Agronomy laboratories and crop advisers need to look at plants row by row, many times a season, without walking every row. They need a small four-wheeled field robot that carries cameras and satellite positioning between the rows. It must turn round on a narrow headland. One person operates it; two lift it into a van.

It carries a given sensor set: a stereo camera (175 x 43 x 30 mm, 1/4-20 thread), a satellite receiver (130 x 110 x 32 mm) with two antennas, a small computer, a router, a USB hub and their converters. Users add instruments of their own and rearrange them without drilling. The ground is tilled soil, grass and farm track, with clods, dust, mud and light rain. Anyone nearby must be able to stop the robot by hand.

| Subject | Target or limit |
|---|---|
| Volume | 200 a year |
| Payload above the chassis | 10 kg: 4.5 kg sensor set with its support, 5.5 kg user's instruments |
| Speed | 3 m/s |
| Drive power and supply | 1000 W, 24 V |
| Run time, full payload | 1 h |
| Slope and step, loaded | 20 degrees; 40 mm |
| Room to turn round | circle of 1.0 m |
| Stop from full speed, level ground | within 1.5 m |
| Length, width, height | at most 700, 650, 600 mm |
| Clearance under the body, standing loaded | at least 100 mm |
| Mass with sensor set | at most 35 kg |
| Camera | lens at least 450 mm up; tilt at least 15 degrees each way |
| Antennas | at least 450 mm apart |
| Protection | IP22 |
| Cost to build | at most 6,000 euros; at most 20,000 euros of tooling in all |

**Design reasoning**

**What the field asks of each wheel**

I size the drive at the brief's limits: 35 kg plus 5.5 kg of instruments, so 40.5 kg or 397 N, 99 N on each wheel. On 20 degrees the slope takes 136 N, and soil with a rolling resistance of 0.1 takes 37 N more. A shock over a clod I take as three times the static load, about 300 N on one wheel.

**Turning in one metre**

Steered front wheels are the familiar answer. With a wheelbase near 450 mm and 30 degrees of lock, the middle of the rear axle runs on a radius of 450 / tan 30 = 780 mm, which needs a circle over 1.5 m. Running the two sides at different speeds turns the robot about its own middle. Its corners then sweep about 850 mm, and there is no steering gear. The price is scrubbing: tyres wear and the drives work hard in every turn.

The wheelbase is 451 mm and the track 490 mm.

**Wheel size and a motor without gears**

Wheels of 172 mm need 173 N x 0.086 m / 4 = 3.7 N m each on the slope. Wheels of 250 mm would roll better over clods, but need 5.4 N m. A 250 W outer-rotor motor that fits inside the rim gives 5 N m continuously, so the smaller wheel lets it drive directly. Motors in the body would lighten the wheels, but need belts or chains across moving arms. I accept about 3 kg in each wheel.

- Speed: 3 m/s is 333 rpm.
- Spin on the spot: at a friction of 1 a tyre slips at 99 N x 0.086 m = 8.5 N m. The driver allows that for 60 s.
- Step of 40 mm: the wheel's lever about the edge is 73 mm, so 99 N asks 7.2 N m. The peak is 12 N m for 5 s.

The stator sits on a fixed, hollow C45 axle. Two 6202 bearings, 63 mm apart between centres, straddle the tyre's middle. The axle leaves the wheel inboard, where its 15 mm seat is clamped over 28 mm. A shock of 300 N acts 51 mm from the clamp's face: 15.3 N m on a section modulus of about 300 mm³, some 50 MPa.

A steel plate with four M5 screws presses on the axle's flat and takes the drive torque. At 4 N m each screw pulls about 4 kN. The plate then bends under 8 kN x 7 mm, about 300 MPa in 6.35 mm of S355, so the tightening torque is a limit to keep. Low friction can raise the pull by a quarter, to some 370 MPa and past the steel's 355, so a thicker plate or a lower torque must be settled before release.

**Clearance above low wheels**

The hubs lie at 86 mm, yet the body must clear 100 mm. Each wheel therefore hangs on one arm that slopes down 24 degrees from a transverse pivot at 142 mm. Double wishbones would double the arms and pivots. A rigid frame would lift a wheel on every clod and shake the camera.

The arm swings 4.5 degrees down and 10.5 up, 33 mm at the wheel. A 17 N/mm spring over a small damper gives 3.6 N/mm at the wheel. The 5.5 kg of instruments lower the body by 54 / (4 x 3.6) = 4 mm.

The arm is milled from 18 mm 6061 and is alike above and below, so one piece serves all four corners. It turns on two acetal bushes. The 300 N acts 129 mm outboard of their middle, which loads each bush with about 1.3 kN, or 12 MPa. Their wear needs a test.

**A dry room between four arms**

The body is a folded steel tub of 1.52 mm, open at the corners for the arms. Two 1.9 mm steel cross members hold the suspension seats below, the motor drivers inside and the deck above. Bulkheads and aprons of 0.91 mm close the room of the electrics. Tub, members, bulkheads and aprons are welded together, sealed and then powder coated. The battery lies low in the middle under an aluminium strap that also carries the controller.

**Equipment that moves without drilling**

Two slotted rails, 230 mm apart, take M5 nuts anywhere along their length, except where the rail's own screws sit. A grid of tapped holes in the deck would let water in. On the rails stands a tower of two folded 1.9 mm aluminium sides with shelves between them. A frame of slotted profiles would also do, but needs many brackets. The receiver lies at 381 mm, the camera above it in a cradle that tilts in a bracket with curved lock slots. A 564 mm bar holds the antennas and stays within the width of the wheels.

Tray and tower feet cover the rails' slots. With the tower on, a user's own instruments would have only its bare shelf, four spare M3 nuts and two studs. The shelf therefore carries two 158 mm lengths of the same rail behind the receiver, 80 mm apart, which need no new die. Nuts go in at their rear ends, and the leads run beside them. Under the upper shelf the rails leave 74 - 16 = 58 mm of height, or 54 mm below its screws; their last 46 mm run on behind that shelf. Whether the users' instruments fit there must be checked.

**What 20,000 euros of tooling allows**

The tyre and its foam insert need moulds, and the rails a die. Injection moulds for the nose and tail would use up the rest and more, so both are printed in ASA, with brass inserts. Sheet pieces are laser cut and folded, which needs no tooling of their own but asks for simple bends and holes clear of them. The seat's nut holes are too close to its bends and are drilled afterwards. Rims, hubs, covers and axles are turned; arms and carriers are milled. Motors, bearings, dampers, battery, sensors and fasteners are bought.

**Power, leads and stopping**

The pack holds 24 V x 15 Ah = 360 Wh. The four drivers take up to 42 A at rated torque, and the controller keeps the pack under 45 A. Each 6 mm motor cable leaves through its axle, is clipped to the arm, hangs in a loop near the pivot and rises through a split grommet. The plugs of the stop button and the radio receiver differ in type from those beside them.

The stop button latches. Its red head is 40 mm wide and stands 12 mm above the deck; a plain 17 mm button, 3.5 mm high, on the sunk console would end 20 mm below the deck and be hard to hit in a hurry. A blow on the head bends 3 mm of printed ASA, so the console's strength needs a test.

The stop button makes every driver brake at once; 1.2 s later a timer drops the contactor. Energy that the pack can't take goes into a 2 ohm resistor, 31² / 2 = 480 W.

**Building and opening it**

The tub is welded and coated first. Complete corners go up from below and are bolted from inside, then the wheels are clamped and their cables passed up. Drivers, battery, strap and contactor follow from above, then bumper, nose, tail, deck, rails and side panels. The loaded tray and the tower come last. Holes in tray and tower feet let a key reach the rail screws. With these out and the side panels off, deck, rails and tower lift off as one. There is no hatch: even a fuse or a damper means that lift.

**Check against the brief**

- Payload 10 kg: to be tested. Springs and drives suffice by the figures above; the strength and sway of the loaded tower have yet to be calculated.
- Speed 3 m/s: to be tested.
- 1000 W at 24 V: met by the motors' rating, 4 x 250 W; at 5 N m and 3 m/s the wheels give about 700 W.
- Run time 1 h: to be tested. It holds if the mean draw stays under about 300 W; at a full 1000 W the pack lasts some 20 minutes.
- Slope and step: torque suffices; grip to be tested.
- Turning circle: met, about 850 mm of the 1.0 m allowed.
- Stop: 0.6 s from 3 m/s is 0.9 m; to be tested on loose soil.
- Stop by hand: missed on a slope, where the stopped robot creeps.
- Size: met, 623 x 581 x 525 mm within 700 x 650 x 600 mm.
- Clearance: met, 116 mm under the bumper's screws, loaded, where 100 mm is asked. At full bump it is 97 mm, and beside the wheels the arms' ends hang at about 77 mm and the axle clamps at about 63 mm.
- Mass: to be weighed. The budget is 27.5 kg, but the pieces may add up to about 31 kg, which leaves about 4 kg for the parking pawls. At 35 kg two people lift 17.5 kg each; whether the tower's hand holes and feet bear that must be worked out.
- Camera: met, lens at 503 mm level and 492 mm tilted down, for at least 450 mm; 20 degrees each way, for at least 15.
- Antennas: met, 532 mm apart (minimum 450 mm).
- IP22: to be tested, above all at the open ports of the tower's units.
- Cost: not costed. Printed trim, folded sheet and the common arm serve it. Neither the 6,000 euros to build nor the 20,000 of tooling is shown; both need quotes, also for the 400 large prints that 200 robots a year take.

The worst weak spot is parking. With no friction brake, a stopped robot creeps on a slope, at about 0.2 m/s on 10 degrees. The wheel is full, so each wheel carrier needs a sprung parking pawl that drops into a toothed ring on the wheel's inboard cover as the contactor drops. It must hold the 8.5 N m at which a tyre slips, where 20 degrees ask 136 N x 0.086 m / 4 = 2.9 N m; it adds mass and draws current, and its catch in mud and at speed must be tested. Still to be worked out are its room in the 12 mm between carrier and red ring, the load on its tooth, and the coil that holds it up with that coil's lead.

I have yet to draw the parking pawls, so the model below lacks them. I won't release it until they are in and the clamp plates are settled.

design.py (build123d, millimetres) builds the pieces and their assembly, and ends with product, the parts list, where each made piece names the folder of its shop programs. Its other words: bodies: what moves as one, the first standing still; joins: how the copies of a body hold; joints: a tree, each at 0 in the pose drawn; stops: copies that meet at the end of a range; loops: pins that close a linkage; rolls: how it runs on the floor; springs: their two ends; cables: drawn only; order: each copy with the way it comes from, and how far; show: about six seconds of the product at work; along: threaded on before the wire is fixed; carries: the load of its use; yearly: how many are made in a year; spec: the ratings, loads, sizes and flows of such a product; drives: what moves each axis; tools: tool points with their payload. Part 1 of 4:

FILE: design.py
"""Four-wheel skid-steer field rover with hub motors and a sensor tower. The nose points to -x."""
from collections import defaultdict
from functools import cache
from math import atan2, cos, degrees, radians, sin, tan

from build123d import *


# ---- Running gear
WHEELBASE, TRACK = 451, 490
TYRE_D, TYRE_W = 172, 90
HUB_Z = TYRE_D / 2
ARM_LENGTH, ARM_ANGLE = 137, 24
DROOP, BUMP = 4.5, 10.5  # degrees of the arm from its ride height
PIVOT_X = WHEELBASE / 2 - ARM_LENGTH * cos(radians(ARM_ANGLE))
PIVOT_Z = HUB_Z + ARM_LENGTH * sin(radians(ARM_ANGLE))
SEAT_Y, SEAT_GAP, SLEEVE_LENGTH = 116, 40.3, 40  # the bolts draw the cheeks in by the difference
ARM_T, ARM_END_R, ARM_BOSS_W, ARM_HEEL = 18, 8, 37.8, 12  # the heel is the arm's length behind the pivot
PIVOT_SLEEVE_D, PIVOT_BUSH_D, PIVOT_FLANGE_D = 12, 14, 20  # the sleeve bears the preload of the M8 pivot bolt
SLEEVE_D, BUSH_D, SPACER_D = 10, 12, 15  # at the damper's eyes; the spacer's shoulder meets the face of the upper eye
BUSH_GRIP, BUSH_OPEN = 0.08, 0.12  # ISO 3547 sizes: as sold a bush is so much over, outside and inside, and an H7 seat closes its bore to E10
EYE_U, EYE_Y, EYE_W = 135, 14, 11.8  # damper's lower eye, from the middle of the pivot
FORK_Y, EYE_HOLE, FORK_ROOT = (-1, 29), 6.1, 84
EYE_D, EYE_PLAY, EYE_BUSH_W = 17, 0.4, 10  # each eye turns on a bush round a sleeve that its bolt tightens against
CLIP_AT, CLIP_TURN, CLIP_EYE, MOTOR_CABLE = (62, 5), 135, (8.5, 4.5), 6
CARRIER_Y, CARRIER_W, CARRIER_H = 64, 28, 34
CARRIER_BACK, CARRIER_FACE, CARRIER_SLOT = 42, 5, 26
CARRIER_BOLTS = [(-29, -7), (-29, 7)]
CLAMP_SCREWS = [(a, b) for a in (-11.5, 11.5) for b in (-6.5, 6.5)]
DAMPER_LENGTH, DAMPER_ANGLE = 110, 49
EYE_X = PIVOT_X + EYE_U * cos(radians(ARM_ANGLE))
EYE_Z = PIVOT_Z - EYE_U * sin(radians(ARM_ANGLE))
TOP_X = EYE_X - DAMPER_LENGTH * cos(radians(DAMPER_ANGLE))
TOP_Z = EYE_Z + DAMPER_LENGTH * sin(radians(DAMPER_ANGLE))
SPRING_WIRE, SPRING_D, SPRING_COILS, SPRING_FREE, SPRING_FITTED, SPRING_SEAT = 2.8, 20, 7, 53.5, 48, 30  # 17 N/mm, 3.6 at the wheel; as fitted it carries the rover without payload

# ---- Wheel: z runs outward from the middle of the tyre
TREAD_PITCHES, TREAD_DEPTH = 28, 1.5
OUTER_RING_R, INNER_RING_R, RING_SCREWS = 53, 62, 10
DISH_SCREW_R, COVER_SCREW_R, COVER_PHASE = 23, 50.5, 30
RIM_OUT, RIM_IN, COVER_FACE = 33, -34.5, -32
OUTER_BEAD_R, INNER_BEAD_R, WAIST_R = 56, 65, 49.5
DISH_R, DISH_TOP, DISH_WALL, CAP_D, CAP_TOP = 47.5, 42, 2.5, 32, 45.5
ROTOR_D, ROTOR_Z, MAGNETS = 92, (-20, 22), 30
STATOR_D, STATOR_BORE, STACK_Z, SLOTS = 80, 44, (-16, 20), 27
BEARING_BORE, BEARING_D, BEARING_W = 15, 35, 11  # 6202
BEARING_SEAT_D = BEARING_D - 0.02  # N6, with a shoulder: the outer rings turn under the load, and more grip would take up the bearings' play
JOURNAL_D, WAVE_H = BEARING_BORE - 0.01, 0.6  # g6: a wave washer slides the inboard bearing along the axle; the outboard one sits on j5
OUTER_BEARING_Z, INNER_BEARING_Z, SEAL_Z = 22, -41, -47.5
AXLE_END, AXLE_BORE, AXLE_FLAT, FLAT_END = -79, 8, 6, -50.5
AXLE_SEAT_D, AXLE_COLLAR_D, COLLAR_END = 20, 23, -4  # the stator's seat ends as the shoulder of the outboard 6202, which needs 19.2
KEY_W, KEY_SEAT_W, KEY_LENGTH, KEY_Z, KEY_FLOOR = 6, 5.97, 16, 8, 6.5  # DIN 6885 A in a P9 seat
LEAD_SLOT_Z, LEAD_SLOT_L, LEAD_SLOT_W = -20, 16, 8
HALL_Z, HALL_SCREW_R, HALL_SCREW_ANGLES = -25.6, 18.2, (145, 215)
HALL_R, HALL_SPAN = (13.5, 41), 124
TIMING_PIN, TIMING_HOLE, TIMING_Z, TIMING_ANGLE, TIMING_PROUD, STATOR_PILOT = (3, 8), 2.98, 17, 180, 1.2, 6  # sets a tooth of the stator over the middle Hall sensor
WHEEL_SPIN = 218

# ---- Sheet gauges
LINER, THIN, SHEET, THICK, PLATE, HEAVY = 0.91, 1.52, 1.9, 3.04, 4.76, 6.35
EDGE_BREAK = 0.3  # cut edges that a hand meets are tumbled, chamfered or brushed before the coat; the break is not drawn
PCB = 1.6

# ---- Body
DECK_Z, DECK_Y, DECK_FRONT, DECK_REAR = 235, 151, -266, 250
UNDER_DECK = DECK_Z - SHEET
SKIRT_LEAN, FLAP_FOLD = 32, 60
NOSE_NOTCH = [(DECK_FRONT, 120), (-228, 98), (-228, 36), (-212, 25)]
TAIL_NOTCH = [(126, 28), (DECK_REAR, 61)]
SKIRT_EDGE = [(-263, 228), (-187, 193), (-78, 178), (243, 219)]  # x and z
FLAP_EDGE = [(-131, 126), (-27, 126)]
CATCH_X = 166
DECK_SOCKET_X = -128
FLOOR_Z, TUB_Y, TUB_TOP = 128, 147, 232.5
FLOOR_FRONT, FLOOR_REAR, TUB_FRONT, TUB_REAR = -135, 118, -232, 197
FRONT_RAMP, REAR_RAMP = 27, 43
WELL_X, WELL_Y, WELL_FRONT, WELL_REAR = 82, 70, -198, 178  # openings for the arms
CROSS_X, CROSS_Z, CROSS_W, CROSS_FLANGE = 120, 187, 60, 20
BULKHEAD_X, APRON_FRONT, APRON_REAR, SEAM = 80, -200, 180, 0.1  # walls that leave the arms outside the room of the electrics
DRAIN_D, DRAIN_Y = 4, (-25, 25)
SEAT_BOLTS = [(x, y) for x in (-16, 16) for y in (-11, 11)]  # a pair close to each cheek
RAIL_BOLT_X = (-41, 41)  # from the middle of a cross member
GROMMET_Y, GROMMET_HOLE = 83, 16  # the motor's plugs pass the hole, and a split grommet closes it
FEED_Y, FEED_Z, FEED_HOLE = (-42, -14, 14, 42), 26, 20
PANEL_SCREWS = [(5, 146), (70, 159), (135, 172)]  # x and z
PANEL_TIP_SCREW = (-10, 10)  # from the middle of the catch
NOSE_SCREW_X, TAIL_SCREW_X, TRIM_SCREW_Y = -216, 187, (-105, 105)
NOSE_X, NOSE_Y, TAIL_X, TRIM_WALL = -272, 148.5, 232, 3
MOUTH_X, MOUTH_Z, MOUTH_W, MOUTH_H = -251, 216, 278, 21
LENS_W, LENS_H, LENS_Z, LENS_T = 106, 8, 219.5, 3
LIGHT_SIZE, LIGHT_HOLES, LIGHT_X = (132, 16), [(-61, 0), (61, 0)], -240
CONSOLE_Z, CONSOLE_SLOPE = 231, 12
METER_AT, SOCKET_AT, BUTTON_AT = (14, 0), (48, 0), (92, 0)  # down the console
STOP_HEAD = (40, 22, 36)  # diameter, and underside and top over the console
BELLY_Z, POD, POD_Z, POD_WALL = 184, (26, 24), 150, 2.4  # the pod under the tail takes the body of the stop button
CHARGE_AT, POWER_AT, RADIO_AT, RADIO = (-73, 219), (73, 219), (110, 219), (36, 22, 12)  # y and z on the tail's rear wall
AERIAL_AT, AERIAL = (30, 194), (36, 6, 1)
BUMPER_X, BUMPER_Y, BUMPER_RISE = -223, 65, 30
BUMPER_SCREWS = [(x, y) for x in (-126, -88) for y in (-48, 48)]
RAIL_Y, RAIL_W, RAIL_H, RAIL_LENGTH, RAIL_X = 115, 34, 16, 350, -2
RAIL_FLOOR, RAIL_LIP, RAIL_SLOT, RAIL_ROOM = 3, 1.8, 6.2, 12  # slot 6, for M5 slot nuts
RAIL_WEB = (7.5, 9)  # the slot's floor, on which the sprung nuts stand
RAIL_VOID, RAIL_VOID_Y, CAP_LENGTH = (7, 12), 11.5, 14
RAIL_TOP = DECK_Z + RAIL_H

# ---- Inside the tub
BATTERY = (132, 200, 68)
PAD, PAD_FITTED = (120, 186, 5), 3.3
BATTERY_Z = FLOOR_Z + THIN + PAD_FITTED
STRAP_Z = BATTERY_Z + BATTERY[2] + PAD_FITTED + SHEET
STRAP_SCREWS = [(x, y) for x in (-42, 42) for y in (-121, 121)]
STRAP_FOOT = 38
STANDOFF = 6
DRIVER_SIZE, DRIVER_Y, DRIVER_NOTCH = (52, 96), 49.5, (20, 25)
DRIVER_HOLES = [(x, y) for x in (-20, 20) for y in (-43, 20)]
DRIVER_PLUGS = {"motor": (0, 18.5), "supply": (0, -22.5), "sensors": (22, -28), "bus": (0, -43.5)}
BRIDGE_Y, THERMAL_PAD = 8.5, (46, 24, 5)
CONTROLLER_SIZE = (112, 176)
CONTROLLER_HOLES = [(side * x, y) for side in (-1, 1) for x, y in ((50, -82), (30, -28), (30, 28), (26, 82))]
# Each fused outlet faces a grommet of a cross member: its end of the rover, and its y
OUTLETS = dict(zip(("front left", "deck socket", "resistor", "front right", "rear left", "charge socket", "console socket", "rear right"), [(end, y) for end in (-1, 1) for y in FEED_Y]))
CONTROLLER_PLUGS = {"front left": (-52, -28), "front right": (-52, 28), "rear left": (52, -28), "rear right": (52, 28), "deck bus": (-52, 0), "light": (-45, 0),
                    "outside bus": (52, 0), "stop": (45, 0), "meter": (38, 0), "radio": (31, 0), "coil": (40, 83)}
PACK_PLUG, CONTACTOR_STUDS, TERMINAL_Y = (-42, 64), (-12, 12), 80
LIGHT_PLUG, HALL_PADS = (16, 0), (-17, 22.5)
CONTACTOR, CONTACTOR_BASE, CONTACTOR_STUD = (60, 34, 56), 3, 12
RESISTOR, RESISTOR_AT, RESISTOR_SCREWS = (30, 76, 13), (-180, 88), [(0, -45), (0, 45)]

# ---- Tower
TOWER_X, TOWER_Y, TOWER_LEAN = -3, 133.5, 14
SHOULDER_Z, TOWER_TOP, ARCH_Z = 379, 523, 321
FOOT_X, ARCH_X, SHOULDER_X = (134.5, 192), 105.5, 155  # each way from the tower's middle
FOOT_IN, SHOULDER_IN, TOP_IN = 99, 76, 44
POST_FOOT, POST_TOP = (-68, 64), (-30, 78)
TALL_WINDOW = [(-37, 370), (29.5, 370), (43, 488), (-6, 488)]
SHOULDER_WINDOWS, SHOULDER_WINDOW_Z = [(-141, -90), (80, 124)], 362
TOWER_SLOTS = [((-18.5, 500), (-30, 459)), ((-36, 435), (-55, 365)), ((60, 499), (56, 457)), ((54, 435), (46.5, 365)), ((-118, 318), (-141, 265)), ((112, 318), (135, 265))]
SPARE_NUTS, SPARE_STUD = [(-181.5, 266), (-166, 320)], (-146, 291)
FOOT_SCREW_X, TRAY_SCREW_X = (-147, 141), (-110, 110)
KEY_WAY_D = 6  # over each rail screw, so that shell, rails and tower lift off as one
SHELF_SCREW_X, SHELF_SCREW_Y = (-149, 142), 85
SHELF_RAIL_LENGTH, SHELF_RAIL_X, SHELF_RAIL_Y, SHELF_RAIL_HOLES = 158, 33, (-13, 67), [(-70, 0), (70, 0)]  # clear of the leads; nuts go in at the rear
STUD_X, STUD_Z = (-33, 55), 444
UPPER_SCREWS = [(x, y) for x in STUD_X for y in (-58, 58)]
TIE_X, TIE_Z = (-29, -11.5), 462
TOP_STUDS = [(x, y) for x in (-15, 63) for y in (-52, 52)]
TRAY_TOP, SHELF_TOP, UPPER_TOP = RAIL_TOP + SHEET, SHOULDER_Z + SHEET, 457
POST_H, POSTS = 30, [(x, y) for x in (-155, 60) for y in (-74, 74)]
TILT_X, TILT_Z, LOCK_R, TILT_RANGE, BRACKET_Y = -68, 477.5, 9.5, 20, 48
BRACKET_SCREWS = [(x, y) for x in (-14, 14) for y in (-28, 28)]
CAMERA, CAMERA_X, CAMERA_Z = (43, 175, 30), -73.5, 488
CAMERA_SCREWS = [(0, -20), (0, 20)]
BAR_SIZE, ANTENNA_Y = (24, 564), 266
# Bought units: size, middle, and the tapped holes in their bases
COMPUTER, COMPUTER_AT, COMPUTER_HOLES = (110, 104, 28), (-97, -14), [(x, y) for x in (-44, 44) for y in (-42, 42)]
HUB, HUB_AT, HUB_HOLES = (180, 26, 26), (8, -94), [(-70, 5), (70, 5)]
CONVERTER, CONVERTERS_AT, CONVERTER_HOLES = (74, 58, 22), [(122, -36), (122, 36)], [(-28, -20), (28, 20)]
ROUTER, ROUTER_AT, ROUTER_HOLES = (140, 96, 36), (-35, 0), [(-10, -38), (-10, 38), (55, 0)]
RECEIVER, RECEIVER_AT, RECEIVER_HOLES = (130, 110, 32), (-124, 0), [(x, y) for x in (-35, 45) for y in (-38, 38)]
SMA_X, SMA_Z, RECEIVER_NOTCH_X = (-12, 8, 30, 52), 23, (-24, 54)

PITCH = {2.5: 0.45, 3: 0.5, 4: 0.7, 5: 0.8, 6: 1, 8: 1.25}
CLEAR = {2.5: 2.9, 3: 3.4, 4: 4.5, 5: 5.5, 6: 6.6}
WIDE = {3: 4, 4: 5.2, 5: 6.2}  # where bends or welds lie between two screws
CLINCH = {3: (4.2, 6.3, 1.5), 4: (5.4, 7.9, 2), 5: (6.4, 8.7, 2), 6: (8.7, 11, 4)}  # hole, body, height
BASE = (Align.CENTER, Align.CENTER, Align.MIN)
HANG = (Align.CENTER, Align.CENTER, Align.MAX)
ARC = "arc"
X, Y, Z = Vector(1, 0, 0), Vector(0, 1, 0), Vector(0, 0, 1)


# ---------------------------------------------------------------- Features
def outline(points, plane=Plane.XY):
    """A sketch through (x, y), (x, y, corner radius) or (x, y, ARC), the middle point of an arc."""
    if sum(a[0] * b[1] - a[1] * b[0] for a, b in zip(points, points[1:] + points[:1])) < 0:
        points = points[::-1]
    with BuildSketch(plane) as sketch:
        with BuildLine():
            for a, b, c in zip(points, points[1:] + points[:1], points[2:] + points[:2]):
                if b[2:] == (ARC,):
                    ThreePointArc(a[:2], b[:2], c[:2])
                elif a[2:] != (ARC,):
                    Line(a[:2], b[:2])
        make_face()
        for radius in sorted({p[2] for p in points if p[2:] not in ((), (0,), (ARC,))}):
            fillet([v for v in sketch.vertices() if any(p[2:] == (radius,) and (Vector(v) - Vector(*p[:2])).length < 1e-4 for p in points)], radius)
    return sketch.sketch


def oblong(at, length, width, radius):
    return [(at[0] + a * length / 2, at[1] + b * width / 2, radius) for a, b in ((-1, -1), (1, -1), (1, 1), (-1, 1))]


def both_sides(half):
    return half + [(p[0], -p[1], *p[2:]) for p in reversed(half)]


def polar(radius, angle):
    return radius * cos(radians(angle)), radius * sin(radians(angle))


def circle_of(radius, count, start=0):
    return [polar(radius, start + k * 360 / count) for k in range(count)]


def level(z, up=1):
    return Plane((0, 0, z), X, Z * up)


def on(plane, point):
    """A point of the piece in the plane's own coordinates."""
    p = plane.to_local_coords(Vector(point))
    return p.X, p.Y


def seen(plane, x, z):
    """The point of a side face that has this x and z."""
    n = plane.z_dir
    return Vector(x, (plane.origin.dot(n) - x * n.X - z * n.Z) / n.Y, z)


def side_view(plane, points):
    return [(*on(plane, seen(plane, *p[:2])), *p[2:]) for p in points]


def pad(plane, points, height, mode=Mode.ADD):
    extrude(outline(points, plane), height, dir=plane.z_dir, mode=mode)


def window(plane, points, thickness):
    pad(plane.offset(-0.5), points, thickness + 1, Mode.SUBTRACT)


def turned(points, mode=Mode.ADD):
    """A section of (radius, z), revolved."""
    revolve(outline(points, Plane.XZ), Axis.Z, mode=mode)


def pins(plane, points, d, height, mode=Mode.ADD):
    with Locations(*[plane.location * Pos(*p) for p in points]):
        Cylinder(d / 2, abs(height), align=BASE if height > 0 else HANG, mode=mode)


def holes(plane, points, d, depth):
    pins(plane, points, d, depth, Mode.SUBTRACT)


def tapped(plane, points, d, depth):
    """Blind threads below the plane, drilled three pitches deeper."""
    holes(plane, points, d, -depth)
    holes(plane, points, d - PITCH[d], -depth - 3 * PITCH[d])


def slots(plane, ends, width, thickness):
    with BuildSketch(plane.offset(-0.5)) as sketch:
        for a, b in ends:
            a, b = Vector(*a), Vector(*b)
            with Locations((a + b) / 2):
                SlotCenterToCenter((b - a).length, width, degrees(atan2(b.Y - a.Y, b.X - a.X)))
    extrude(sketch.sketch, thickness + 1, dir=plane.z_dir, mode=Mode.SUBTRACT)


def setback(angle, t):
    return (2 * t if angle > 0 else t) * tan(radians(abs(angle) / 2))


def folded(plane, a, b, angle):
    """The face of a flange on the edge a to b, with its origin at b and y pointing away from the bend."""
    a, b = plane.from_local_coords(a), plane.from_local_coords(b)
    back = (a - b).normalized()
    return Plane(b, back, plane.z_dir.rotate(Axis((0, 0, 0), back), angle))


def flange(plane, a, b, angle, t, points, relief=0, run_out=0):
    """An edge flange, inside radius t. The sheet lies left of a to b and above its plane; a positive angle folds up."""
    face, back = folded(plane, a, b, angle), setback(angle, t)
    edge, length = folded(plane, a, b, 0), (Vector(*a) - Vector(*b)).length
    window(edge, [(-run_out, -back), (length + run_out, -back), (length + run_out, 0.01), (-run_out, 0.01)], t)
    if relief:
        slots(edge, [((x, -back - 0.5), (x, relief)) for x in (-relief / 2, length + relief / 2)], relief, t)
    root = Plane(edge.from_local_coords((0, -back)), edge.y_dir, edge.x_dir)
    hinge = Axis(edge.from_local_coords((0, -back, 2 * t if angle > 0 else -t)), edge.x_dir * (1 if angle > 0 else -1))
    strip = Plane(root.origin, edge.x_dir, -edge.y_dir)
    revolve(outline([(0, 0), (length, 0), (length, t), (0, t)], strip), hinge, abs(angle))
    with BuildSketch(face) as leaf:
        add(outline(points))
        with Locations((0, back)):
            Rectangle(2000, 500, align=(Align.CENTER, Align.MAX), mode=Mode.SUBTRACT)
    extrude(leaf.sketch, t, dir=face.z_dir)
    return face


def tab(plane, a, b, angle, t, height, radius=3, **ends):
    length = (Vector(*a) - Vector(*b)).length
    return flange(plane, a, b, angle, t, [(0, 0), (length, 0), (length, height, radius), (0, height, radius)], **ends)


def edge_of(side, a, b):
    """An edge of the +y half, a to b, or its counterpart on the -y half."""
    return (a, b) if side > 0 else ((b[0], -b[1]), (a[0], -a[1]))


def shifted(points, at):
    return [(at[0] + p[0], at[1] + p[1]) for p in points]


# ---------------------------------------------------------------- Wheel
TYRE_R, TYRE_WALL, TREAD_T, CROWN = TYRE_D / 2, 2.4, 3.8, 3


def crown(r, w, shoulder):
    return [(r - CROWN, w, shoulder), (r, 8, 60), (r, -8, 60), (r - CROWN, -w, shoulder)]


@cache
def make_tyre():
    w, wall, outer, inner = TYRE_W / 2, TYRE_WALL, DISH_FLANGE + 0.2, RIM_IN - 0.2
    with BuildPart() as tyre:
        turned([(OUTER_BEAD_R, outer), (60.5, outer), (62, w - 2, 4), (69, w, 12), *crown(TYRE_R, w, 11), (70.5, -w, 1.5), (68.6, -40, 4), (68.6, inner), (INNER_BEAD_R, inner), (INNER_BEAD_R, inner + wall + 0.2),
                (71, inner + wall + 0.2, 1.5), (71, wall - w, 1.5), *crown(TYRE_R - TREAD_T, w - wall, 6.5)[::-1], (69, w - wall, 10), (64.2, w - 4, 2), (62.6, outer - wall, 1.5), (OUTER_BEAD_R, outer - wall)])
        # One pitch of the tread: a hooked groove from each shoulder, where it runs out, and a zigzag between them
        half = radians(180 / TREAD_PITCHES) * TYRE_R - 1
        hook = [(6.5, w + 1), (3.5, w + 1), (3.5, 25), (-8.2, 15.2), (-8.6, 10.6, ARC), (-5.2, 13.6), (6.5, 23.5)]
        zigzag = [(half, -2.4), (-half, 1.2), (-half, 2.4), (half, -1.2)]
        with BuildPart(mode=Mode.PRIVATE) as grooves:
            for points in (hook, [(-p[0], -p[1], *p[2:]) for p in hook], zigzag):
                pad(Plane((0, TYRE_R - 9, 0), -X, Y), points, 11)
            pad(Plane.YZ.offset(-20), [(0, w + 2), *crown(TYRE_R - TREAD_DEPTH - 0.1, w + 2, 0), (0, -w - 2)], 40, Mode.SUBTRACT)
        with PolarLocations(0, TREAD_PITCHES, 180 / TREAD_PITCHES):
            add(grooves.part, mode=Mode.SUBTRACT)
        for z in (-33, -27, 27, 33):
            floor = TYRE_R - CROWN * (abs(z) - 8) / (w - 8) - 1
            turned([(floor, z - 0.5), (TYRE_R, z - 0.5), (TYRE_R, z + 0.5), (floor, z + 0.5)], Mode.SUBTRACT)
    return tyre.part


@cache
def make_tyre_insert():
    r = TYRE_R - TREAD_T
    with BuildPart() as insert:
        turned([(WAIST_R, RIM_WAIST[0] + 1, 3), (WAIST_R, RIM_WAIST[1] - 1, 3), (60.5, RIM_WAIST[1] - 0.5, 3), (66, 41, 2), *crown(r, 41, 6.5)[:3], (r - CROWN, -41, 5),
                (72, -41, 1), (71.2, -31), (69, -30), (68, RIM_WAIST[0] + 0.5, 3)])
    return insert.part


RIM_WAIST, RING_THREAD, COVER_THREAD = (-20.5, 22.5), 7, 8


@cache
def make_rim():
    bore, step = ROTOR_D / 2, ROTOR_D / 2 - 2
    with BuildPart() as rim:
        turned([(step + 0.5, RIM_OUT), (58.5, RIM_OUT), (59, RIM_OUT - 0.5), (59, RIM_WAIST[1]), (WAIST_R, RIM_WAIST[1]), (WAIST_R, RIM_WAIST[0]), (67, RIM_WAIST[0]),
                (67, COVER_FACE - 0.3), (INNER_BEAD_R, COVER_FACE - 0.3), (INNER_BEAD_R, RIM_IN + 0.5), (INNER_BEAD_R - 0.5, RIM_IN), (55.5, RIM_IN), (55.5, COVER_FACE),
                (bore + 0.5, COVER_FACE), (bore, COVER_FACE + 0.5), (bore, ROTOR_Z[1]), (step, ROTOR_Z[1]), (step, RIM_OUT - 0.5)])
        tapped(level(RIM_OUT), circle_of(OUTER_RING_R, RING_SCREWS), 2.5, RING_THREAD)
        tapped(level(RIM_IN, -1), circle_of(INNER_RING_R, RING_SCREWS), 2.5, RING_THREAD)
        tapped(level(COVER_FACE, -1), circle_of(COVER_SCREW_R, 6, COVER_PHASE), 3, COVER_THREAD)
    return rim.part


DISH_FLANGE = RIM_OUT + 2
DISH_UNDER = DISH_TOP - DISH_WALL


@cache
def make_dish():
    spigot, hole = ROTOR_D / 2 - 2.02, CAP_D / 2 + 0.02
    with BuildPart() as dish:
        turned([(hole, DISH_TOP - 0.5), (hole + 0.5, DISH_TOP), (DISH_R - 6.5, DISH_TOP, 3), (DISH_R, DISH_FLANGE + 2.5), (DISH_R, DISH_FLANGE), (OUTER_BEAD_R, DISH_FLANGE), (OUTER_BEAD_R, RIM_OUT), (spigot, RIM_OUT),
                (spigot, RIM_OUT - 2), (spigot - 0.5, RIM_OUT - 2.5), (41, RIM_OUT - 2.5), (41, DISH_UNDER - 2), (39, DISH_UNDER), (hole + 0.4, DISH_UNDER), (hole, DISH_UNDER + 0.4)])
        holes(level(RIM_OUT), circle_of(OUTER_RING_R, RING_SCREWS), CLEAR[2.5], 2)
        holes(level(DISH_UNDER), circle_of(DISH_SCREW_R, 3), CLEAR[4], DISH_WALL)
    return dish.part


HUB_FLANGE, HUB_SHOULDER, HUB_FLOOR = 32.5, OUTER_BEARING_Z + BEARING_W, 42


@cache
def make_hub():
    """Carries the outer bearing; its end is the black centre cap."""
    seat, cap = BEARING_SEAT_D / 2, CAP_D / 2
    with BuildPart() as hub:
        turned([(0, CAP_TOP), (7, CAP_TOP), (8, CAP_TOP - 1), (cap - 1.2, CAP_TOP - 1), (cap, CAP_TOP - 2.2), (cap, DISH_UNDER), (28, DISH_UNDER), (28, HUB_FLANGE), (20.5, HUB_FLANGE),
                (20.5, OUTER_BEARING_Z), (seat + 0.5, OUTER_BEARING_Z), (seat, OUTER_BEARING_Z + 0.5), (seat, HUB_SHOULDER), (14, HUB_SHOULDER), (14, 39), (3.05, 39), (3.05, HUB_FLOOR), (0, HUB_FLOOR)])
        holes(level(HUB_FLANGE), circle_of(DISH_SCREW_R, 3), 4, DISH_UNDER - HUB_FLANGE)
    return hub.part


COVER_BACK, COVER_RECESS = COVER_FACE - 3.5, (22, 43, 3)  # recess: radii and depth


@cache
def make_cover():
    seat, spigot, inside = BEARING_SEAT_D / 2, ROTOR_D / 2 - 0.02, INNER_BEARING_Z + BEARING_W
    with BuildPart() as cover:
        turned([(12.5, SEAL_Z - 0.5), (16, SEAL_Z - 0.5), (17, SEAL_Z + 0.5), (17, -43.5), (21, -43.5), (22, -42.5), (22, -38), (41, COVER_BACK - 1.5), (43, COVER_BACK), (55, COVER_BACK), (55, COVER_FACE),
                (spigot, COVER_FACE), (spigot, inside - 0.5), (spigot - 0.5, inside), (seat + 0.5, inside), (seat, inside - 0.5),
                (seat, INNER_BEARING_Z), (11.2, INNER_BEARING_Z), (11.2, SEAL_Z + 5), (12, SEAL_Z + 5), (12, SEAL_Z)])
        turned(oblong((sum(COVER_RECESS[:2]) / 2, inside), COVER_RECESS[1] - COVER_RECESS[0], 2 * COVER_RECESS[2], 0), Mode.SUBTRACT)
        holes(level(COVER_BACK), circle_of(COVER_SCREW_R, 6, COVER_PHASE), CLEAR[3], COVER_FACE - COVER_BACK)
    return cover.part


RED_RING_T, RING_NOTCH_W = 3.5, 7
RING_NOTCHES = list(zip(circle_of(40, 3, 60), circle_of(COVER_SCREW_R - 0.3, 3, 60)))


@cache
def make_red_ring():
    with BuildPart() as ring:
        turned([(44, 0), (55, 0), (55, RED_RING_T - 1.2), (53.8, RED_RING_T), (45.2, RED_RING_T), (44, RED_RING_T - 1.2)])
        holes(Plane.XY, circle_of(COVER_SCREW_R, 3), CLEAR[3], RED_RING_T)
        slots(Plane.XY, RING_NOTCHES, RING_NOTCH_W, RED_RING_T)
    return ring.part


def bead_ring(inside, outside, screws):
    with BuildPart() as ring:
        with BuildSketch():
            Circle(outside)
            Circle(inside, mode=Mode.SUBTRACT)
            with PolarLocations(screws, RING_SCREWS):
                Circle(CLEAR[2.5] / 2, mode=Mode.SUBTRACT)
        extrude(amount=SHEET)
    return ring.part


@cache
def make_outer_bead_ring():
    return bead_ring(DISH_R + 0.3, 60, OUTER_RING_R)


@cache
def make_inner_bead_ring():
    return bead_ring(55.5, 68.2, INNER_RING_R)


AXLE_TIP, AXLE_STEP = OUTER_BEARING_Z + BEARING_W, INNER_BEARING_Z + BEARING_W + WAVE_H


@cache
def make_axle():
    r, tip, seat, collar, bore = JOURNAL_D / 2, BEARING_BORE / 2, AXLE_SEAT_D / 2 + 0.025, AXLE_COLLAR_D / 2, AXLE_BORE / 2
    with BuildPart() as axle:
        turned([(bore, AXLE_END + 0.5), (bore + 0.5, AXLE_END), (r - 0.6, AXLE_END), (r, AXLE_END + 0.6), (r, AXLE_STEP), (collar - 1, AXLE_STEP), (collar, AXLE_STEP + 1), (collar, COLLAR_END), (seat, COLLAR_END),
                (seat, OUTER_BEARING_Z - 0.3), (seat - 0.3, OUTER_BEARING_Z), (tip, OUTER_BEARING_Z), (tip, AXLE_TIP - 0.6), (tip - 0.6, AXLE_TIP), (2.5, AXLE_TIP), (2.5, -9.1), (bore, -10)])
        pad(Plane.XZ.offset(-10), [(AXLE_FLAT, AXLE_END), (10, AXLE_END), (10, FLAT_END), (AXLE_FLAT, FLAT_END)], 20, Mode.SUBTRACT)
        with BuildSketch(Plane.YZ.offset(KEY_FLOOR)):
            with Locations((0, KEY_Z)):
                SlotOverall(KEY_LENGTH, KEY_SEAT_W, 90)
        extrude(amount=6, mode=Mode.SUBTRACT)
        with BuildSketch(Plane.YZ):
            with Locations((0, LEAD_SLOT_Z)):
                SlotOverall(LEAD_SLOT_L, LEAD_SLOT_W, 90)
        extrude(amount=AXLE_COLLAR_D, mode=Mode.SUBTRACT)
    return axle.part


CARRIER_END, KEYWAY_TO, HALL_THREAD = STACK_Z[0] - 2, AXLE_SEAT_D / 2 + 2.8, 8
TIMING = Plane((*polar(STATOR_BORE / 2 + TIMING_PROUD - TIMING_PIN[1], TIMING_ANGLE), TIMING_Z), Z, polar(1, TIMING_ANGLE))  # the pin's inner end


@cache
def make_stator_carrier():
    """The stator slips over the pilot and the pin before its press fit begins."""
    r, pilot, bore, top = STATOR_BORE / 2 + 0.035, STATOR_BORE / 2 - 0.05, AXLE_SEAT_D / 2, STACK_Z[1]
    with BuildPart() as carrier:
        turned([(14.5, CARRIER_END), (23.5, CARRIER_END), (23.5, STACK_Z[0]), (r, STACK_Z[0]), (r, top - STATOR_PILOT - 1), (pilot, top - STATOR_PILOT), (pilot, top - 0.6), (pilot - 0.6, top), (bore, top),
                (bore, COLLAR_END + 0.6), (bore + 0.6, COLLAR_END), (14.5, COLLAR_END)])
        pad(level(COLLAR_END), [(0, -KEY_W / 2), (KEYWAY_TO, -KEY_W / 2), (KEYWAY_TO, KEY_W / 2), (0, KEY_W / 2)], STACK_Z[1] - COLLAR_END, Mode.SUBTRACT)
        tapped(level(CARRIER_END, -1), [polar(HALL_SCREW_R, a) for a in HALL_SCREW_ANGLES], 3, HALL_THREAD)
        holes(TIMING.offset(TIMING_PIN[1]), [(0, 0)], TIMING_HOLE, -r)
    return carrier.part


@cache
def make_hall_board():
    with BuildPart() as board:
        with BuildSketch():
            Circle(HALL_R[1])
            Circle(HALL_R[0], mode=Mode.SUBTRACT)
            add(outline([(0, 0), polar(100, 180 - HALL_SPAN / 2), (-100, 0), polar(100, 180 + HALL_SPAN / 2)]), mode=Mode.INTERSECT)
        extrude(amount=PCB)
        holes(Plane.XY, [polar(HALL_SCREW_R, a) for a in HALL_SCREW_ANGLES], 3.2, PCB)
    return board.part


@cache
def make_stator():
    r = STATOR_D / 2
    with BuildPart() as stator:
        with BuildSketch(level(STACK_Z[0])):
            Circle(r)
            Circle(STATOR_BORE / 2, mode=Mode.SUBTRACT)
            with PolarLocations(r, SLOTS):
                Rectangle(6, 2, mode=Mode.SUBTRACT)
            with PolarLocations(STATOR_BORE / 2, 1, TIMING_ANGLE):
                Rectangle(2 * TIMING_PROUD + 0.6, TIMING_PIN[0] + 0.04, mode=Mode.SUBTRACT)
        extrude(amount=STACK_Z[1] - STACK_Z[0])
        with PolarLocations(31, SLOTS, 180 / SLOTS), Locations((0, 0, sum(STACK_Z) / 2)):
            Box(11, 5.4, STACK_Z[1] - STACK_Z[0] + 9)
    return stator.part


@cache
def make_rotor():
    r = ROTOR_D / 2 - 0.03
    with BuildPart() as rotor:
        with BuildSketch(level(ROTOR_Z[0])):
            Circle(r)
            Circle(r - 3, mode=Mode.SUBTRACT)
            with PolarLocations(STATOR_D / 2 + 2.1, MAGNETS):
                Rectangle(3, 7.4)
        extrude(amount=ROTOR_Z[1] - ROTOR_Z[0])
    return rotor.part


@cache
def make_tube(outside, bore, length):
    with BuildPart() as tube:
        Cylinder(outside / 2, length, align=BASE)
        if bore:
            holes(Plane.XY, [(0, 0)], bore, length)
    return tube.part


@cache
def make_key():
    with BuildPart() as key:
        with BuildSketch():
            SlotOverall(KEY_LENGTH, KEY_W)
        extrude(amount=KEY_W)
    return key.part


@cache
def make_lead_bush():
    with BuildPart() as bush:
        with BuildSketch():
            SlotOverall(LEAD_SLOT_L - 0.1, LEAD_SLOT_W - 0.1)
            SlotOverall(LEAD_SLOT_L - 1.4, LEAD_SLOT_W - 1.4, mode=Mode.SUBTRACT)
        extrude(amount=(AXLE_COLLAR_D - AXLE_BORE) / 2 + 0.5)
    return bush.part


@cache
def make_cable_seal():
    """Squeezed between the motor cable and the axle's bore; its lip spares the cable the edge."""
    r, bore = AXLE_BORE / 2 + 0.25, MOTOR_CABLE / 2
    with BuildPart() as seal:
        turned([(bore + 0.6, -1.2), (6, -1.2), (6, 0), (r, 0), (r, 9), (r - 0.5, 10), (bore, 10), (bore, 0.5)])
    return seal.part


@cache
def make_seal():
    with BuildPart() as seal:
        turned([(7.4, 3), (7.4, 4), (9.5, 1.5), (11, 1.5), (11, 5), (12.1, 5), (12.1, 0), (9, 0)])
    return seal.part


@cache
def make_encoder():
    with BuildPart() as encoder:
        Cylinder(6.8, 2.5, align=BASE)
        with Locations((0, 0, 2.5)):
            Box(5, 5, 1.5, align=BASE)
    return encoder.part


# ---------------------------------------------------------------- Suspension
TONGUE_END, EYE_ROOM = ARM_LENGTH - CARRIER_BACK + CARRIER_SLOT, EYE_W + EYE_PLAY
ARM_BOLTS = shifted(CARRIER_BOLTS, (ARM_LENGTH, CARRIER_Y))
ARM_WINDOW = [(15, -10, 5), (15, 9, 5), (36, 9, 5), (50, 14, 5), (50, -8, 5)]


def arm_plan():
    half, out, root, fork = ARM_BOSS_W / 2, CARRIER_Y + CARRIER_W / 2, ARM_LENGTH - CARRIER_BACK, EYE_ROOM / 2
    return [(-ARM_HEEL, -half), (PIVOT_FLANGE_D / 2 + 1, -half), (50, -half + 2, 20), (EYE_U - 22, FORK_Y[0] - 6, 20), (EYE_U - 9, FORK_Y[0], 5), (EYE_U + 9, FORK_Y[0]), (EYE_U + 9, EYE_Y - fork), (EYE_U - 10, EYE_Y - fork), (EYE_U - 18, EYE_Y - 12, 5),
            (FORK_ROOT, EYE_Y - 12, 7), (FORK_ROOT, EYE_Y + 12, 7), (EYE_U - 28, EYE_Y + 12, 5), (EYE_U - 14, EYE_Y + fork), (EYE_U + 9, EYE_Y + fork), (EYE_U + 9, FORK_Y[1]), (EYE_U - 9, FORK_Y[1], 5),
            (TONGUE_END, 40, 5), (TONGUE_END, out), (root - 3, out, 6), (60, 26, 15), (38, half, 15), (-ARM_HEEL, half)]


@cache
def make_arm():
    """Alike above and below, so that one arm serves all four corners."""
    under = level(-ARM_T / 2)
    with BuildPart() as arm:
        pad(under, arm_plan(), ARM_T)
        window(under, ARM_WINDOW, ARM_T)
        across = Plane.XZ.offset(-100)
        pad(across, both_sides([(-ARM_HEEL, ARM_T / 2, ARM_END_R), (EYE_U + ARM_T / 2, ARM_T / 2, ARM_END_R)]), 200, Mode.INTERSECT)
        holes(across, [(0, 0)], PIVOT_BUSH_D, 200)
        holes(across, [(EYE_U, 0)], EYE_HOLE, 200)
        holes(under, ARM_BOLTS, CLEAR[6], ARM_T)
        holes(under, [CLIP_AT], 4, ARM_T)
    return arm.part


CARRIER_OUTLINE = both_sides([(CARRIER_FACE, CARRIER_H / 2), (4 - CARRIER_BACK, CARRIER_H / 2), (-CARRIER_BACK, CARRIER_H / 2 - 4)])
CLAMP_THREAD = 13


@cache
def make_wheel_carrier():
    h, slot = CARRIER_H / 2, ARM_T / 2 + 0.05
    with BuildPart() as carrier:
        side = Plane.XZ.offset(-CARRIER_W / 2)
        pad(side, CARRIER_OUTLINE, CARRIER_W)
        window(side, oblong((-CARRIER_BACK, 0), 2 * CARRIER_SLOT, 2 * slot, 0), CARRIER_W)
        holes(side, [(0, 0)], BEARING_BORE + 0.03, CARRIER_W)
        holes(Plane.XY, CARRIER_BOLTS, CLEAR[6], h)
        holes(Plane.XY, CARRIER_BOLTS, 6, -h)
        tapped(Plane((CARRIER_FACE, 0, 0), Z, X), CLAMP_SCREWS, 5, CLAMP_THREAD)
    return carrier.part


@cache
def make_clamp_plate():
    with BuildPart() as plate:
        with BuildSketch():
            RectangleRounded(CARRIER_H + 5, CARRIER_W, 5)
        extrude(amount=HEAVY)
        holes(Plane.XY, CLAMP_SCREWS, CLEAR[5], HEAVY)
    return plate.part


@cache
def make_backing_plate():
    """Leads the pull of a seat's bolts out to the walls of the cross member."""
    with BuildPart() as plate:
        with BuildSketch():
            RectangleRounded(CROSS_W - 4 * SHEET - 1.4, 35, 4)
        extrude(amount=HEAVY)
        holes(Plane.XY, SEAT_BOLTS, CLEAR[6], HEAVY)
    return plate.part


SEAT_PIVOT = (PIVOT_X - CROSS_X, PIVOT_Z - CROSS_Z)
SEAT_TOP_EYE = (TOP_X - CROSS_X, TOP_Z - CROSS_Z)


@cache
def make_seat_blank():
    top, half, back, front = level(0, -1), SEAT_GAP / 2 + THICK, -32, 42
    with BuildPart() as seat:
        pad(top, both_sides([(back, half), (front, half)]), THICK)
        for side in (1, -1):
            edge = edge_of(side, (front, half), (back, half))
            cheek = folded(top, *edge, 90)
            flange(top, *edge, 90, THICK, side_view(cheek, [(back, 0), (back, -57, 10), (-10, -57, 12), (16, -27, 10), (front, -27, 9), (front, 0)]))
            holes(cheek, side_view(cheek, [SEAT_PIVOT]), 8.2, THICK)
            holes(cheek, side_view(cheek, [SEAT_TOP_EYE]), 6.2, THICK)
    return seat.part


@cache
def make_seat():
    """The holes for its nuts lie close to the bends, and are drilled after them."""
    with BuildPart() as seat:
        add(make_seat_blank())
        holes(level(0, -1), SEAT_BOLTS, CLINCH[6][0], THICK)
    return seat.part


def sleeve(outside, bore, length):
    r = outside / 2
    with BuildPart() as piece:
        turned([(bore / 2, 0), (r - 0.3, 0), (r, 0.3), (r, length - 0.3), (r - 0.3, length), (bore / 2, length)])
    return piece.part


@cache
def make_pivot_sleeve():
    return sleeve(PIVOT_SLEEVE_D - 0.05, 8.1, SLEEVE_LENGTH)


@cache
def make_eye_sleeve():
    return sleeve(SLEEVE_D - 0.05, 6.2, EYE_ROOM - 0.05)


@cache
def make_damper_spacer():
    """Reaches from cheek to cheek, through the damper's upper eye, which lies free beside its shoulder."""
    r, body, bore, shoulder = SLEEVE_D / 2 - 0.025, SPACER_D / 2, 3.1, SLEEVE_LENGTH - EYE_ROOM
    with BuildPart() as spacer:
        turned([(bore, 0), (body - 0.3, 0), (body, 0.3), (body, shoulder), (r, shoulder), (r, SLEEVE_LENGTH - 0.3), (r - 0.3, SLEEVE_LENGTH), (bore, SLEEVE_LENGTH)])
    return spacer.part


@cache
def make_bush():
    bore, r, rim = (PIVOT_SLEEVE_D + BUSH_OPEN) / 2, (PIVOT_BUSH_D + BUSH_GRIP) / 2, PIVOT_FLANGE_D / 2
    with BuildPart() as bush:
        turned([(bore, 1), (rim, 1), (rim, 0), (r, 0), (r, -9), (bore, -9)])
    return bush.part


def damper_line(swing):
    return Vector(*polar(EYE_U, swing - ARM_ANGLE)) - Vector(TOP_X - PIVOT_X, TOP_Z - PIVOT_Z)


DAMPER_OUT, DAMPER_IN = damper_line(-DROOP).length - DAMPER_LENGTH, DAMPER_LENGTH - damper_line(BUMP).length
DAMPER_SWING = sorted(round(DAMPER_ANGLE - damper_line(swing).get_angle(X) - swing, 2) for swing in (-DROOP, BUMP))
GLAND_Z, SPRING_TOP = 57, SPRING_SEAT + SPRING_FITTED


def damper_eye(z):
    across = Plane.XZ.offset(-EYE_W / 2)
    pins(across, [(0, z)], EYE_D, EYE_W)
    holes(across, [(0, z)], BUSH_D, EYE_W)


@cache
def make_damper_body():
    with BuildPart() as body:
        turned([(0, 4), (4.5, 4), (4.5, 14), (6.2, 17), (6.2, SPRING_SEAT - 4), (10.5, SPRING_SEAT - 3), (10.5, SPRING_SEAT), (6.2, SPRING_SEAT), (6.2, GLAND_Z), (2.55, GLAND_Z),
                (2.55, GLAND_Z - 4), (5, GLAND_Z - 4), (5, 22), (0, 22)])
        damper_eye(0)
    return body.part


@cache
def make_damper_rod():
    piston = GLAND_Z - 4 - DAMPER_OUT
    with BuildPart() as rod:
        turned([(0, piston - 5), (4.95, piston - 5), (4.95, piston), (2.5, piston), (2.5, SPRING_TOP + 10), (0, SPRING_TOP + 10)])
    return rod.part


@cache
def make_damper_head():
    with BuildPart() as head:
        turned([(2.5, SPRING_TOP), (10.5, SPRING_TOP), (10.5, SPRING_TOP + 2), (4.5, SPRING_TOP + 5), (4.5, DAMPER_LENGTH - 4), (0, DAMPER_LENGTH - 4), (0, SPRING_TOP + 12), (2.5, SPRING_TOP + 12)])
        damper_eye(DAMPER_LENGTH)
    return head.part


def make_spring():
    return make_tube(SPRING_D, SPRING_D - 2 * SPRING_WIRE, SPRING_FITTED)


@cache
def make_clip():
    with BuildPart() as clip:
        across = Plane.XZ.offset(-4)
        pad(across, [(-4.5, 0), (CLIP_EYE[0], 0), (CLIP_EYE[0], 1.5), (-4.5, 1.5)], 8)
        pins(across, [CLIP_EYE], MOTOR_CABLE + 2.8, 8)
        holes(across, [CLIP_EYE], MOTOR_CABLE, 8)
        holes(Plane.XY, [(0, 0)], 4.3, 1.5)
    return clip.part


# ---------------------------------------------------------------- Body
FLOOR = level(FLOOR_Z)
FRONT_EDGE, REAR_EDGE = ((FLOOR_FRONT, WELL_Y), (FLOOR_FRONT, -WELL_Y)), ((FLOOR_REAR, -WELL_Y), (FLOOR_REAR, WELL_Y))
FRONT_FACE, REAR_FACE = folded(FLOOR, *FRONT_EDGE, FRONT_RAMP), folded(FLOOR, *REAR_EDGE, REAR_RAMP)


def ramp_z(x):
    return FLOOR_Z + ((FLOOR_FRONT - x) * tan(radians(FRONT_RAMP)) if x < 0 else (x - FLOOR_REAR) * tan(radians(REAR_RAMP)))


def ramp_points(x, ys):
    return [on(FRONT_FACE if x < 0 else REAR_FACE, (x, y, ramp_z(x))) for y in ys]


@cache
def make_tub():
    # The ramps are stitch welded to the side walls; the seams within this one piece are neither drawn nor listed as joins
    wide, lip = TUB_Y - THIN - 0.25, FLOOR_Z + 2 * THIN
    with BuildPart() as tub:
        pad(FLOOR, both_sides([(FLOOR_FRONT, WELL_Y), (-WELL_X, WELL_Y, 4), (-WELL_X, TUB_Y), (WELL_X, TUB_Y), (WELL_X, WELL_Y, 4), (FLOOR_REAR, WELL_Y)]), THIN)
        for edge, angle, root, well, end, screw in ((FRONT_EDGE, FRONT_RAMP, FLOOR_FRONT, WELL_FRONT, TUB_FRONT, NOSE_SCREW_X), (REAR_EDGE, REAR_RAMP, FLOOR_REAR, WELL_REAR, TUB_REAR, TAIL_SCREW_X)):
            half = [(root, WELL_Y, 0), (well, WELL_Y, 4), (well, wide, 0), (end, wide, 0)]
            ramp = flange(FLOOR, *edge, angle, THIN, [(*ramp_points(x, [y])[0], r) for x, y, r in both_sides(half)])
            slots(ramp, [ramp_points(screw, (y - 1, y + 1)) for y in TRIM_SCREW_Y], CLEAR[4], THIN)  # the plastic nose and tail grow with heat
        holes(FRONT_FACE, ramp_points(APRON_FRONT - 3, DRAIN_Y), DRAIN_D, THIN)
        for side in (1, -1):
            edge = edge_of(side, (WELL_X, TUB_Y), (-WELL_X, TUB_Y))
            wall = folded(FLOOR, *edge, 90)
            flange(FLOOR, *edge, 90, THIN, side_view(wall, [(-WELL_X, lip), (-WELL_X - 4, lip + 4), (-148, lip + 4), (TUB_FRONT, ramp_z(TUB_FRONT)), (TUB_FRONT, TUB_TOP, 2), (TUB_REAR, TUB_TOP, 2),
                                                            (TUB_REAR, ramp_z(TUB_REAR)), (125.5, lip + 4), (WELL_X + 4, lip + 4), (WELL_X, lip)]))
            holes(wall, side_view(wall, PANEL_SCREWS), CLINCH[4][0], THIN)
        holes(FLOOR, BUMPER_SCREWS, CLINCH[5][0], THIN)
        holes(FLOOR, STRAP_SCREWS, CLINCH[4][0], THIN)
        holes(FLOOR, [(BULKHEAD_X - 7, y) for y in DRAIN_Y], DRAIN_D, THIN)
    return tub.part


INNER_Y, LEDGE_Z = TUB_Y - THIN - SEAM, CROSS_Z + 2 * SHEET + LINER
BULKHEAD, APRON = Plane((BULKHEAD_X, 0, 0), Y, X), level(LEDGE_Z, -1)


def inner_ramp_z(x):
    return ramp_z(x) + THIN / cos(radians(FRONT_RAMP if x < 0 else REAR_RAMP))


@cache
def make_bulkhead():
    """From the floor to a cross member. Like the aprons it is stitch welded, and its seams are sealed before the powder."""
    with BuildPart() as bulkhead:
        pad(BULKHEAD, [(-INNER_Y, FLOOR_Z + THIN, 2), (INNER_Y, FLOOR_Z + THIN, 2), (INNER_Y, LEDGE_Z), (-INNER_Y, LEDGE_Z)], LINER)
        tab(BULKHEAD, (INNER_Y, LEDGE_Z), (-INNER_Y, LEDGE_Z), 90, LINER, CROSS_X - CROSS_W / 2 - SEAM - BULKHEAD_X, 0)
    return bulkhead.part


@cache
def make_front_apron():
    with BuildPart() as apron:
        pad(APRON, both_sides([(APRON_FRONT, INNER_Y), (-CROSS_X - CROSS_W / 2 - SEAM, INNER_Y)]), LINER)
        tab(APRON, (APRON_FRONT, INNER_Y), (APRON_FRONT, -INNER_Y), 90, LINER, LEDGE_Z - inner_ramp_z(APRON_FRONT), 0)
        holes(level(LEDGE_Z), shifted(RESISTOR_SCREWS, RESISTOR_AT), CLINCH[3][0], -LINER)
    return apron.part


APRON_FALL = Vector(APRON_REAR, 0, inner_ramp_z(APRON_REAR)) - Vector(CROSS_X + CROSS_W / 2 + SEAM, 0, LEDGE_Z - LINER)
REAR_APRON = Plane((APRON_REAR, 0, inner_ramp_z(APRON_REAR)), APRON_FALL, APRON_FALL.cross(Y))


@cache
def make_rear_apron():
    with BuildPart() as apron:
        pad(REAR_APRON, both_sides([(-APRON_FALL.length, INNER_Y), (0, INNER_Y)]), LINER)
        holes(REAR_APRON, [(-DRAIN_D, y) for y in DRAIN_Y], DRAIN_D, LINER)
    return apron.part


DRIVER_STANDOFFS = [(x, side * (DRIVER_Y + y)) for side in (-1, 1) for x, y in DRIVER_HOLES]


@cache
def make_cross_member():
    """The tub's walls, still free at their ends, are clamped onto it in the welding fixture."""
    w, end, height, gap = CROSS_W / 2, INNER_Y, UNDER_DECK - SHEET - CROSS_Z, 50
    with BuildPart() as member:
        pad(Plane.XY, oblong((0, 0), CROSS_W, 2 * end, 0), SHEET)
        inner = tab(Plane.XY, (-w, end), (-w, -end), 90, SHEET, height, 0)
        holes(inner, [on(inner, (-w, y, FEED_Z)) for y in FEED_Y], FEED_HOLE, SHEET)
        lips = [(tab(inner, (2 * end, height), (0, height), -90, SHEET, CROSS_FLANGE), RAIL_BOLT_X[0], (-RAIL_Y, RAIL_Y))]
        # The outer wall is notched for the console and for the leads to nose and tail
        outer = flange(Plane.XY, (w, -end), (w, end), 90, SHEET, [(0, 0), (2 * end, 0), (2 * end, height), (end + gap, height), (end + gap, 14, 5), (end - gap, 14, 5), (end - gap, height), (0, height)])
        lips += [(tab(outer, (a, height), (b, height), -90, SHEET, CROSS_FLANGE), RAIL_BOLT_X[1], (y,)) for a, b, y in ((2 * end, end + gap, -RAIL_Y), (end - gap, 0, RAIL_Y))]
        for lip, x, ys in lips:
            holes(lip, [on(lip, (x, y, height)) for y in ys], CLINCH[5][0], SHEET)
        holes(Plane.XY, [p for y in (-SEAT_Y, SEAT_Y) for p in shifted(SEAT_BOLTS, (0, y))], CLEAR[6], SHEET)
        holes(Plane.XY, [(0, -GROMMET_Y), (0, GROMMET_Y)], GROMMET_HOLE, SHEET)
        holes(Plane.XY, DRIVER_STANDOFFS, 4.2, SHEET)
    return member.part


DECK = level(DECK_Z, -1)

RAIL_BOLTS_X = [end * (CROSS_X + x) for end in (-1, 1) for x in RAIL_BOLT_X]
DECK_HOLE, DECK_FLANGE, DECK_SOCKET_SCREWS = 18, (44, 25), [(-17, 0), (17, 0)]


def skirt_face(side):
    """side is that of y; the deck's plane looks down."""
    return folded(DECK, *edge_of(-side, (DECK_REAR, DECK_Y), (DECK_FRONT, DECK_Y)), 90 - SKIRT_LEAN)


def catch_point(side):
    """Where the side panel's catch is screwed to the skirt."""
    a, b = (seen(skirt_face(side), *p) for p in SKIRT_EDGE[2:])
    along = (b - a).normalized()
    return a + along * ((CATCH_X - a.X) / along.X) + along.cross(skirt_face(side).z_dir) * -side * 7


@cache
def make_shell():
    with BuildPart() as shell:
        pad(DECK, both_sides([*[(*p, 2) for p in reversed(NOSE_NOTCH)], (DECK_FRONT, DECK_Y), (DECK_REAR, DECK_Y), *[(*p, 3) for p in reversed(TAIL_NOTCH)]]), SHEET)
        for side in (1, -1):
            skirt = skirt_face(side)
            rim = side_view(skirt, [(DECK_FRONT, DECK_Z), (DECK_FRONT, DECK_Z - 3), *SKIRT_EDGE[:3], (*SKIRT_EDGE[3], 4), (DECK_REAR, DECK_Z - 3), (DECK_REAR, DECK_Z)])
            flange(DECK, *edge_of(-side, (DECK_REAR, DECK_Y), (DECK_FRONT, DECK_Y)), 90 - SKIRT_LEAN, SHEET, rim)
            a, b = (Vector(*p) for p in side_view(skirt, SKIRT_EDGE[1:3])[::-side])
            a, b = (a, b) if a.X > b.X else (b, a)
            flap = folded(skirt, a, b, FLAP_FOLD)
            length, back = (a - b).length, setback(FLAP_FOLD, SHEET)
            low = sorted(side_view(flap, [(*p, 2) for p in FLAP_EDGE]), reverse=True)
            flange(skirt, a, b, FLAP_FOLD, SHEET, [(0, back), (length, back), *low], run_out=15)
            holes(skirt, [on(skirt, catch_point(side))], CLINCH[3][0], SHEET)
        holes(DECK, [(x, y) for x in RAIL_BOLTS_X for y in (-RAIL_Y, RAIL_Y)], WIDE[5], SHEET)
        holes(DECK, [(DECK_SOCKET_X, 0)], DECK_HOLE, SHEET)
        holes(DECK, shifted(DECK_SOCKET_SCREWS, (DECK_SOCKET_X, 0)), CLINCH[3][0], SHEET)
    return shell.part


PANEL_FOLD, CATCH_W = 80, 14


def panel_face():
    """The inner face of the right side panel's slope: it starts just under the skirt's edge, and x runs along that edge."""
    skirt = skirt_face(1)
    a, b = (seen(skirt, *p) for p in SKIRT_EDGE[2:])
    along = (b - a).normalized()
    down = along.cross(skirt.z_dir)
    return Plane(a + down * 2.5, along, (-skirt.z_dir).rotate(Axis((0, 0, 0), along), -PANEL_FOLD))


PANEL_TIP = (on(panel_face(), catch_point(1))[0] + PANEL_TIP_SCREW[0], PANEL_TIP_SCREW[1])


@cache
def make_right_panel():
    slope = panel_face()
    meet = lambda x: (x, (TUB_Y - slope.from_local_coords((x, 0)).Y) / slope.y_dir.Y)
    catch = on(slope, catch_point(1))[0]
    start, end = 52, catch + CATCH_W / 2
    with BuildPart() as panel:
        pad(slope, [(17, 0, 2), (end, 0), (end, 4), meet(end - 8), meet(start)], THIN)
        ear = tab(slope, (catch - CATCH_W / 2, 0), (end, 0), -PANEL_FOLD, THIN, 16, relief=1.6)
        holes(ear, [on(ear, catch_point(1))], WIDE[3], THIN)
        foot = tab(slope, meet(end - 8), meet(start), slope.z_dir.get_angle(Y), THIN, 19, run_out=5)
        holes(foot, side_view(foot, PANEL_SCREWS), WIDE[4], THIN)
        holes(slope, [PANEL_TIP], CLINCH[3][0], THIN)
    return panel.part


@cache
def make_left_panel():
    with BuildPart() as panel:
        add(make_right_panel())
        mirror(about=Plane.XZ, mode=Mode.REPLACE)
    return panel.part


@cache
def make_bumper():
    under, length, half = level(FLOOR_Z - PLATE), 60, 95
    with BuildPart() as bumper:
        pad(under, both_sides([(BUMPER_X, BUMPER_Y), (-70, BUMPER_Y, 6)]), PLATE)
        for x0, x1 in ((-207, -168), (-156, -140)):
            window(under, both_sides([(x0, 47, 5), (x1, 40, 5)]), PLATE)
        holes(under, BUMPER_SCREWS, CLEAR[5], PLATE)
        across = lambda points: [(BUMPER_Y + p[1], p[0], *p[2:]) for p in points]
        ramp = flange(under, (BUMPER_X, BUMPER_Y), (BUMPER_X, -BUMPER_Y), BUMPER_RISE, PLATE, across(both_sides([(0, BUMPER_Y), (5, BUMPER_Y), (26, half), (length, half)])))
        window(ramp, across(both_sides([(17, 22, 4), (50, 36, 4)])), PLATE)
        for side in (1, -1):
            window(ramp, across([(s, side * y, 4) for s, y in ((17, 33), (17, 62), (33, 80), (50, 80), (50, 47))]), PLATE)
            a, b = across([(26, side * half), (length, side * half)])[::side]
            tip = [(0, 0), (34, 0), (34, 4), (22, 40, 4), (8, 40, 4), (0, 4)]
            ear = flange(ramp, a, b, 28, PLATE, tip if side > 0 else [(34 - p[0], *p[1:]) for p in tip], run_out=5)
            slots(ear, [((17 - side, 17), (17 - 2 * side, 29))], 6, PLATE)
    return bumper.part


TONGUE_W, TONGUE_T, INSERT_LENGTH, LUG_END = 36, 9, 8, 206
PLAQUE_X, PLAQUE = -260, [(-58, 205.5, 2), (58, 205.5, 2), (68, 195, 2), (52, 185, 3), (-52, 185, 3), (-68, 195, 2)]  # y and z


def tongues(face, x, x_from, x_to):
    """Lugs that lie on a ramp, each with a brass insert."""
    for y in TRIM_SCREW_Y:
        edges = (y - TONGUE_W / 2, y + TONGUE_W / 2)
        pad(face.offset(THIN), ramp_points(x_from, edges) + ramp_points(x_to, edges[::-1]), TONGUE_T)
    holes(face.offset(THIN), ramp_points(x, TRIM_SCREW_Y), 5, INSERT_LENGTH + 2)
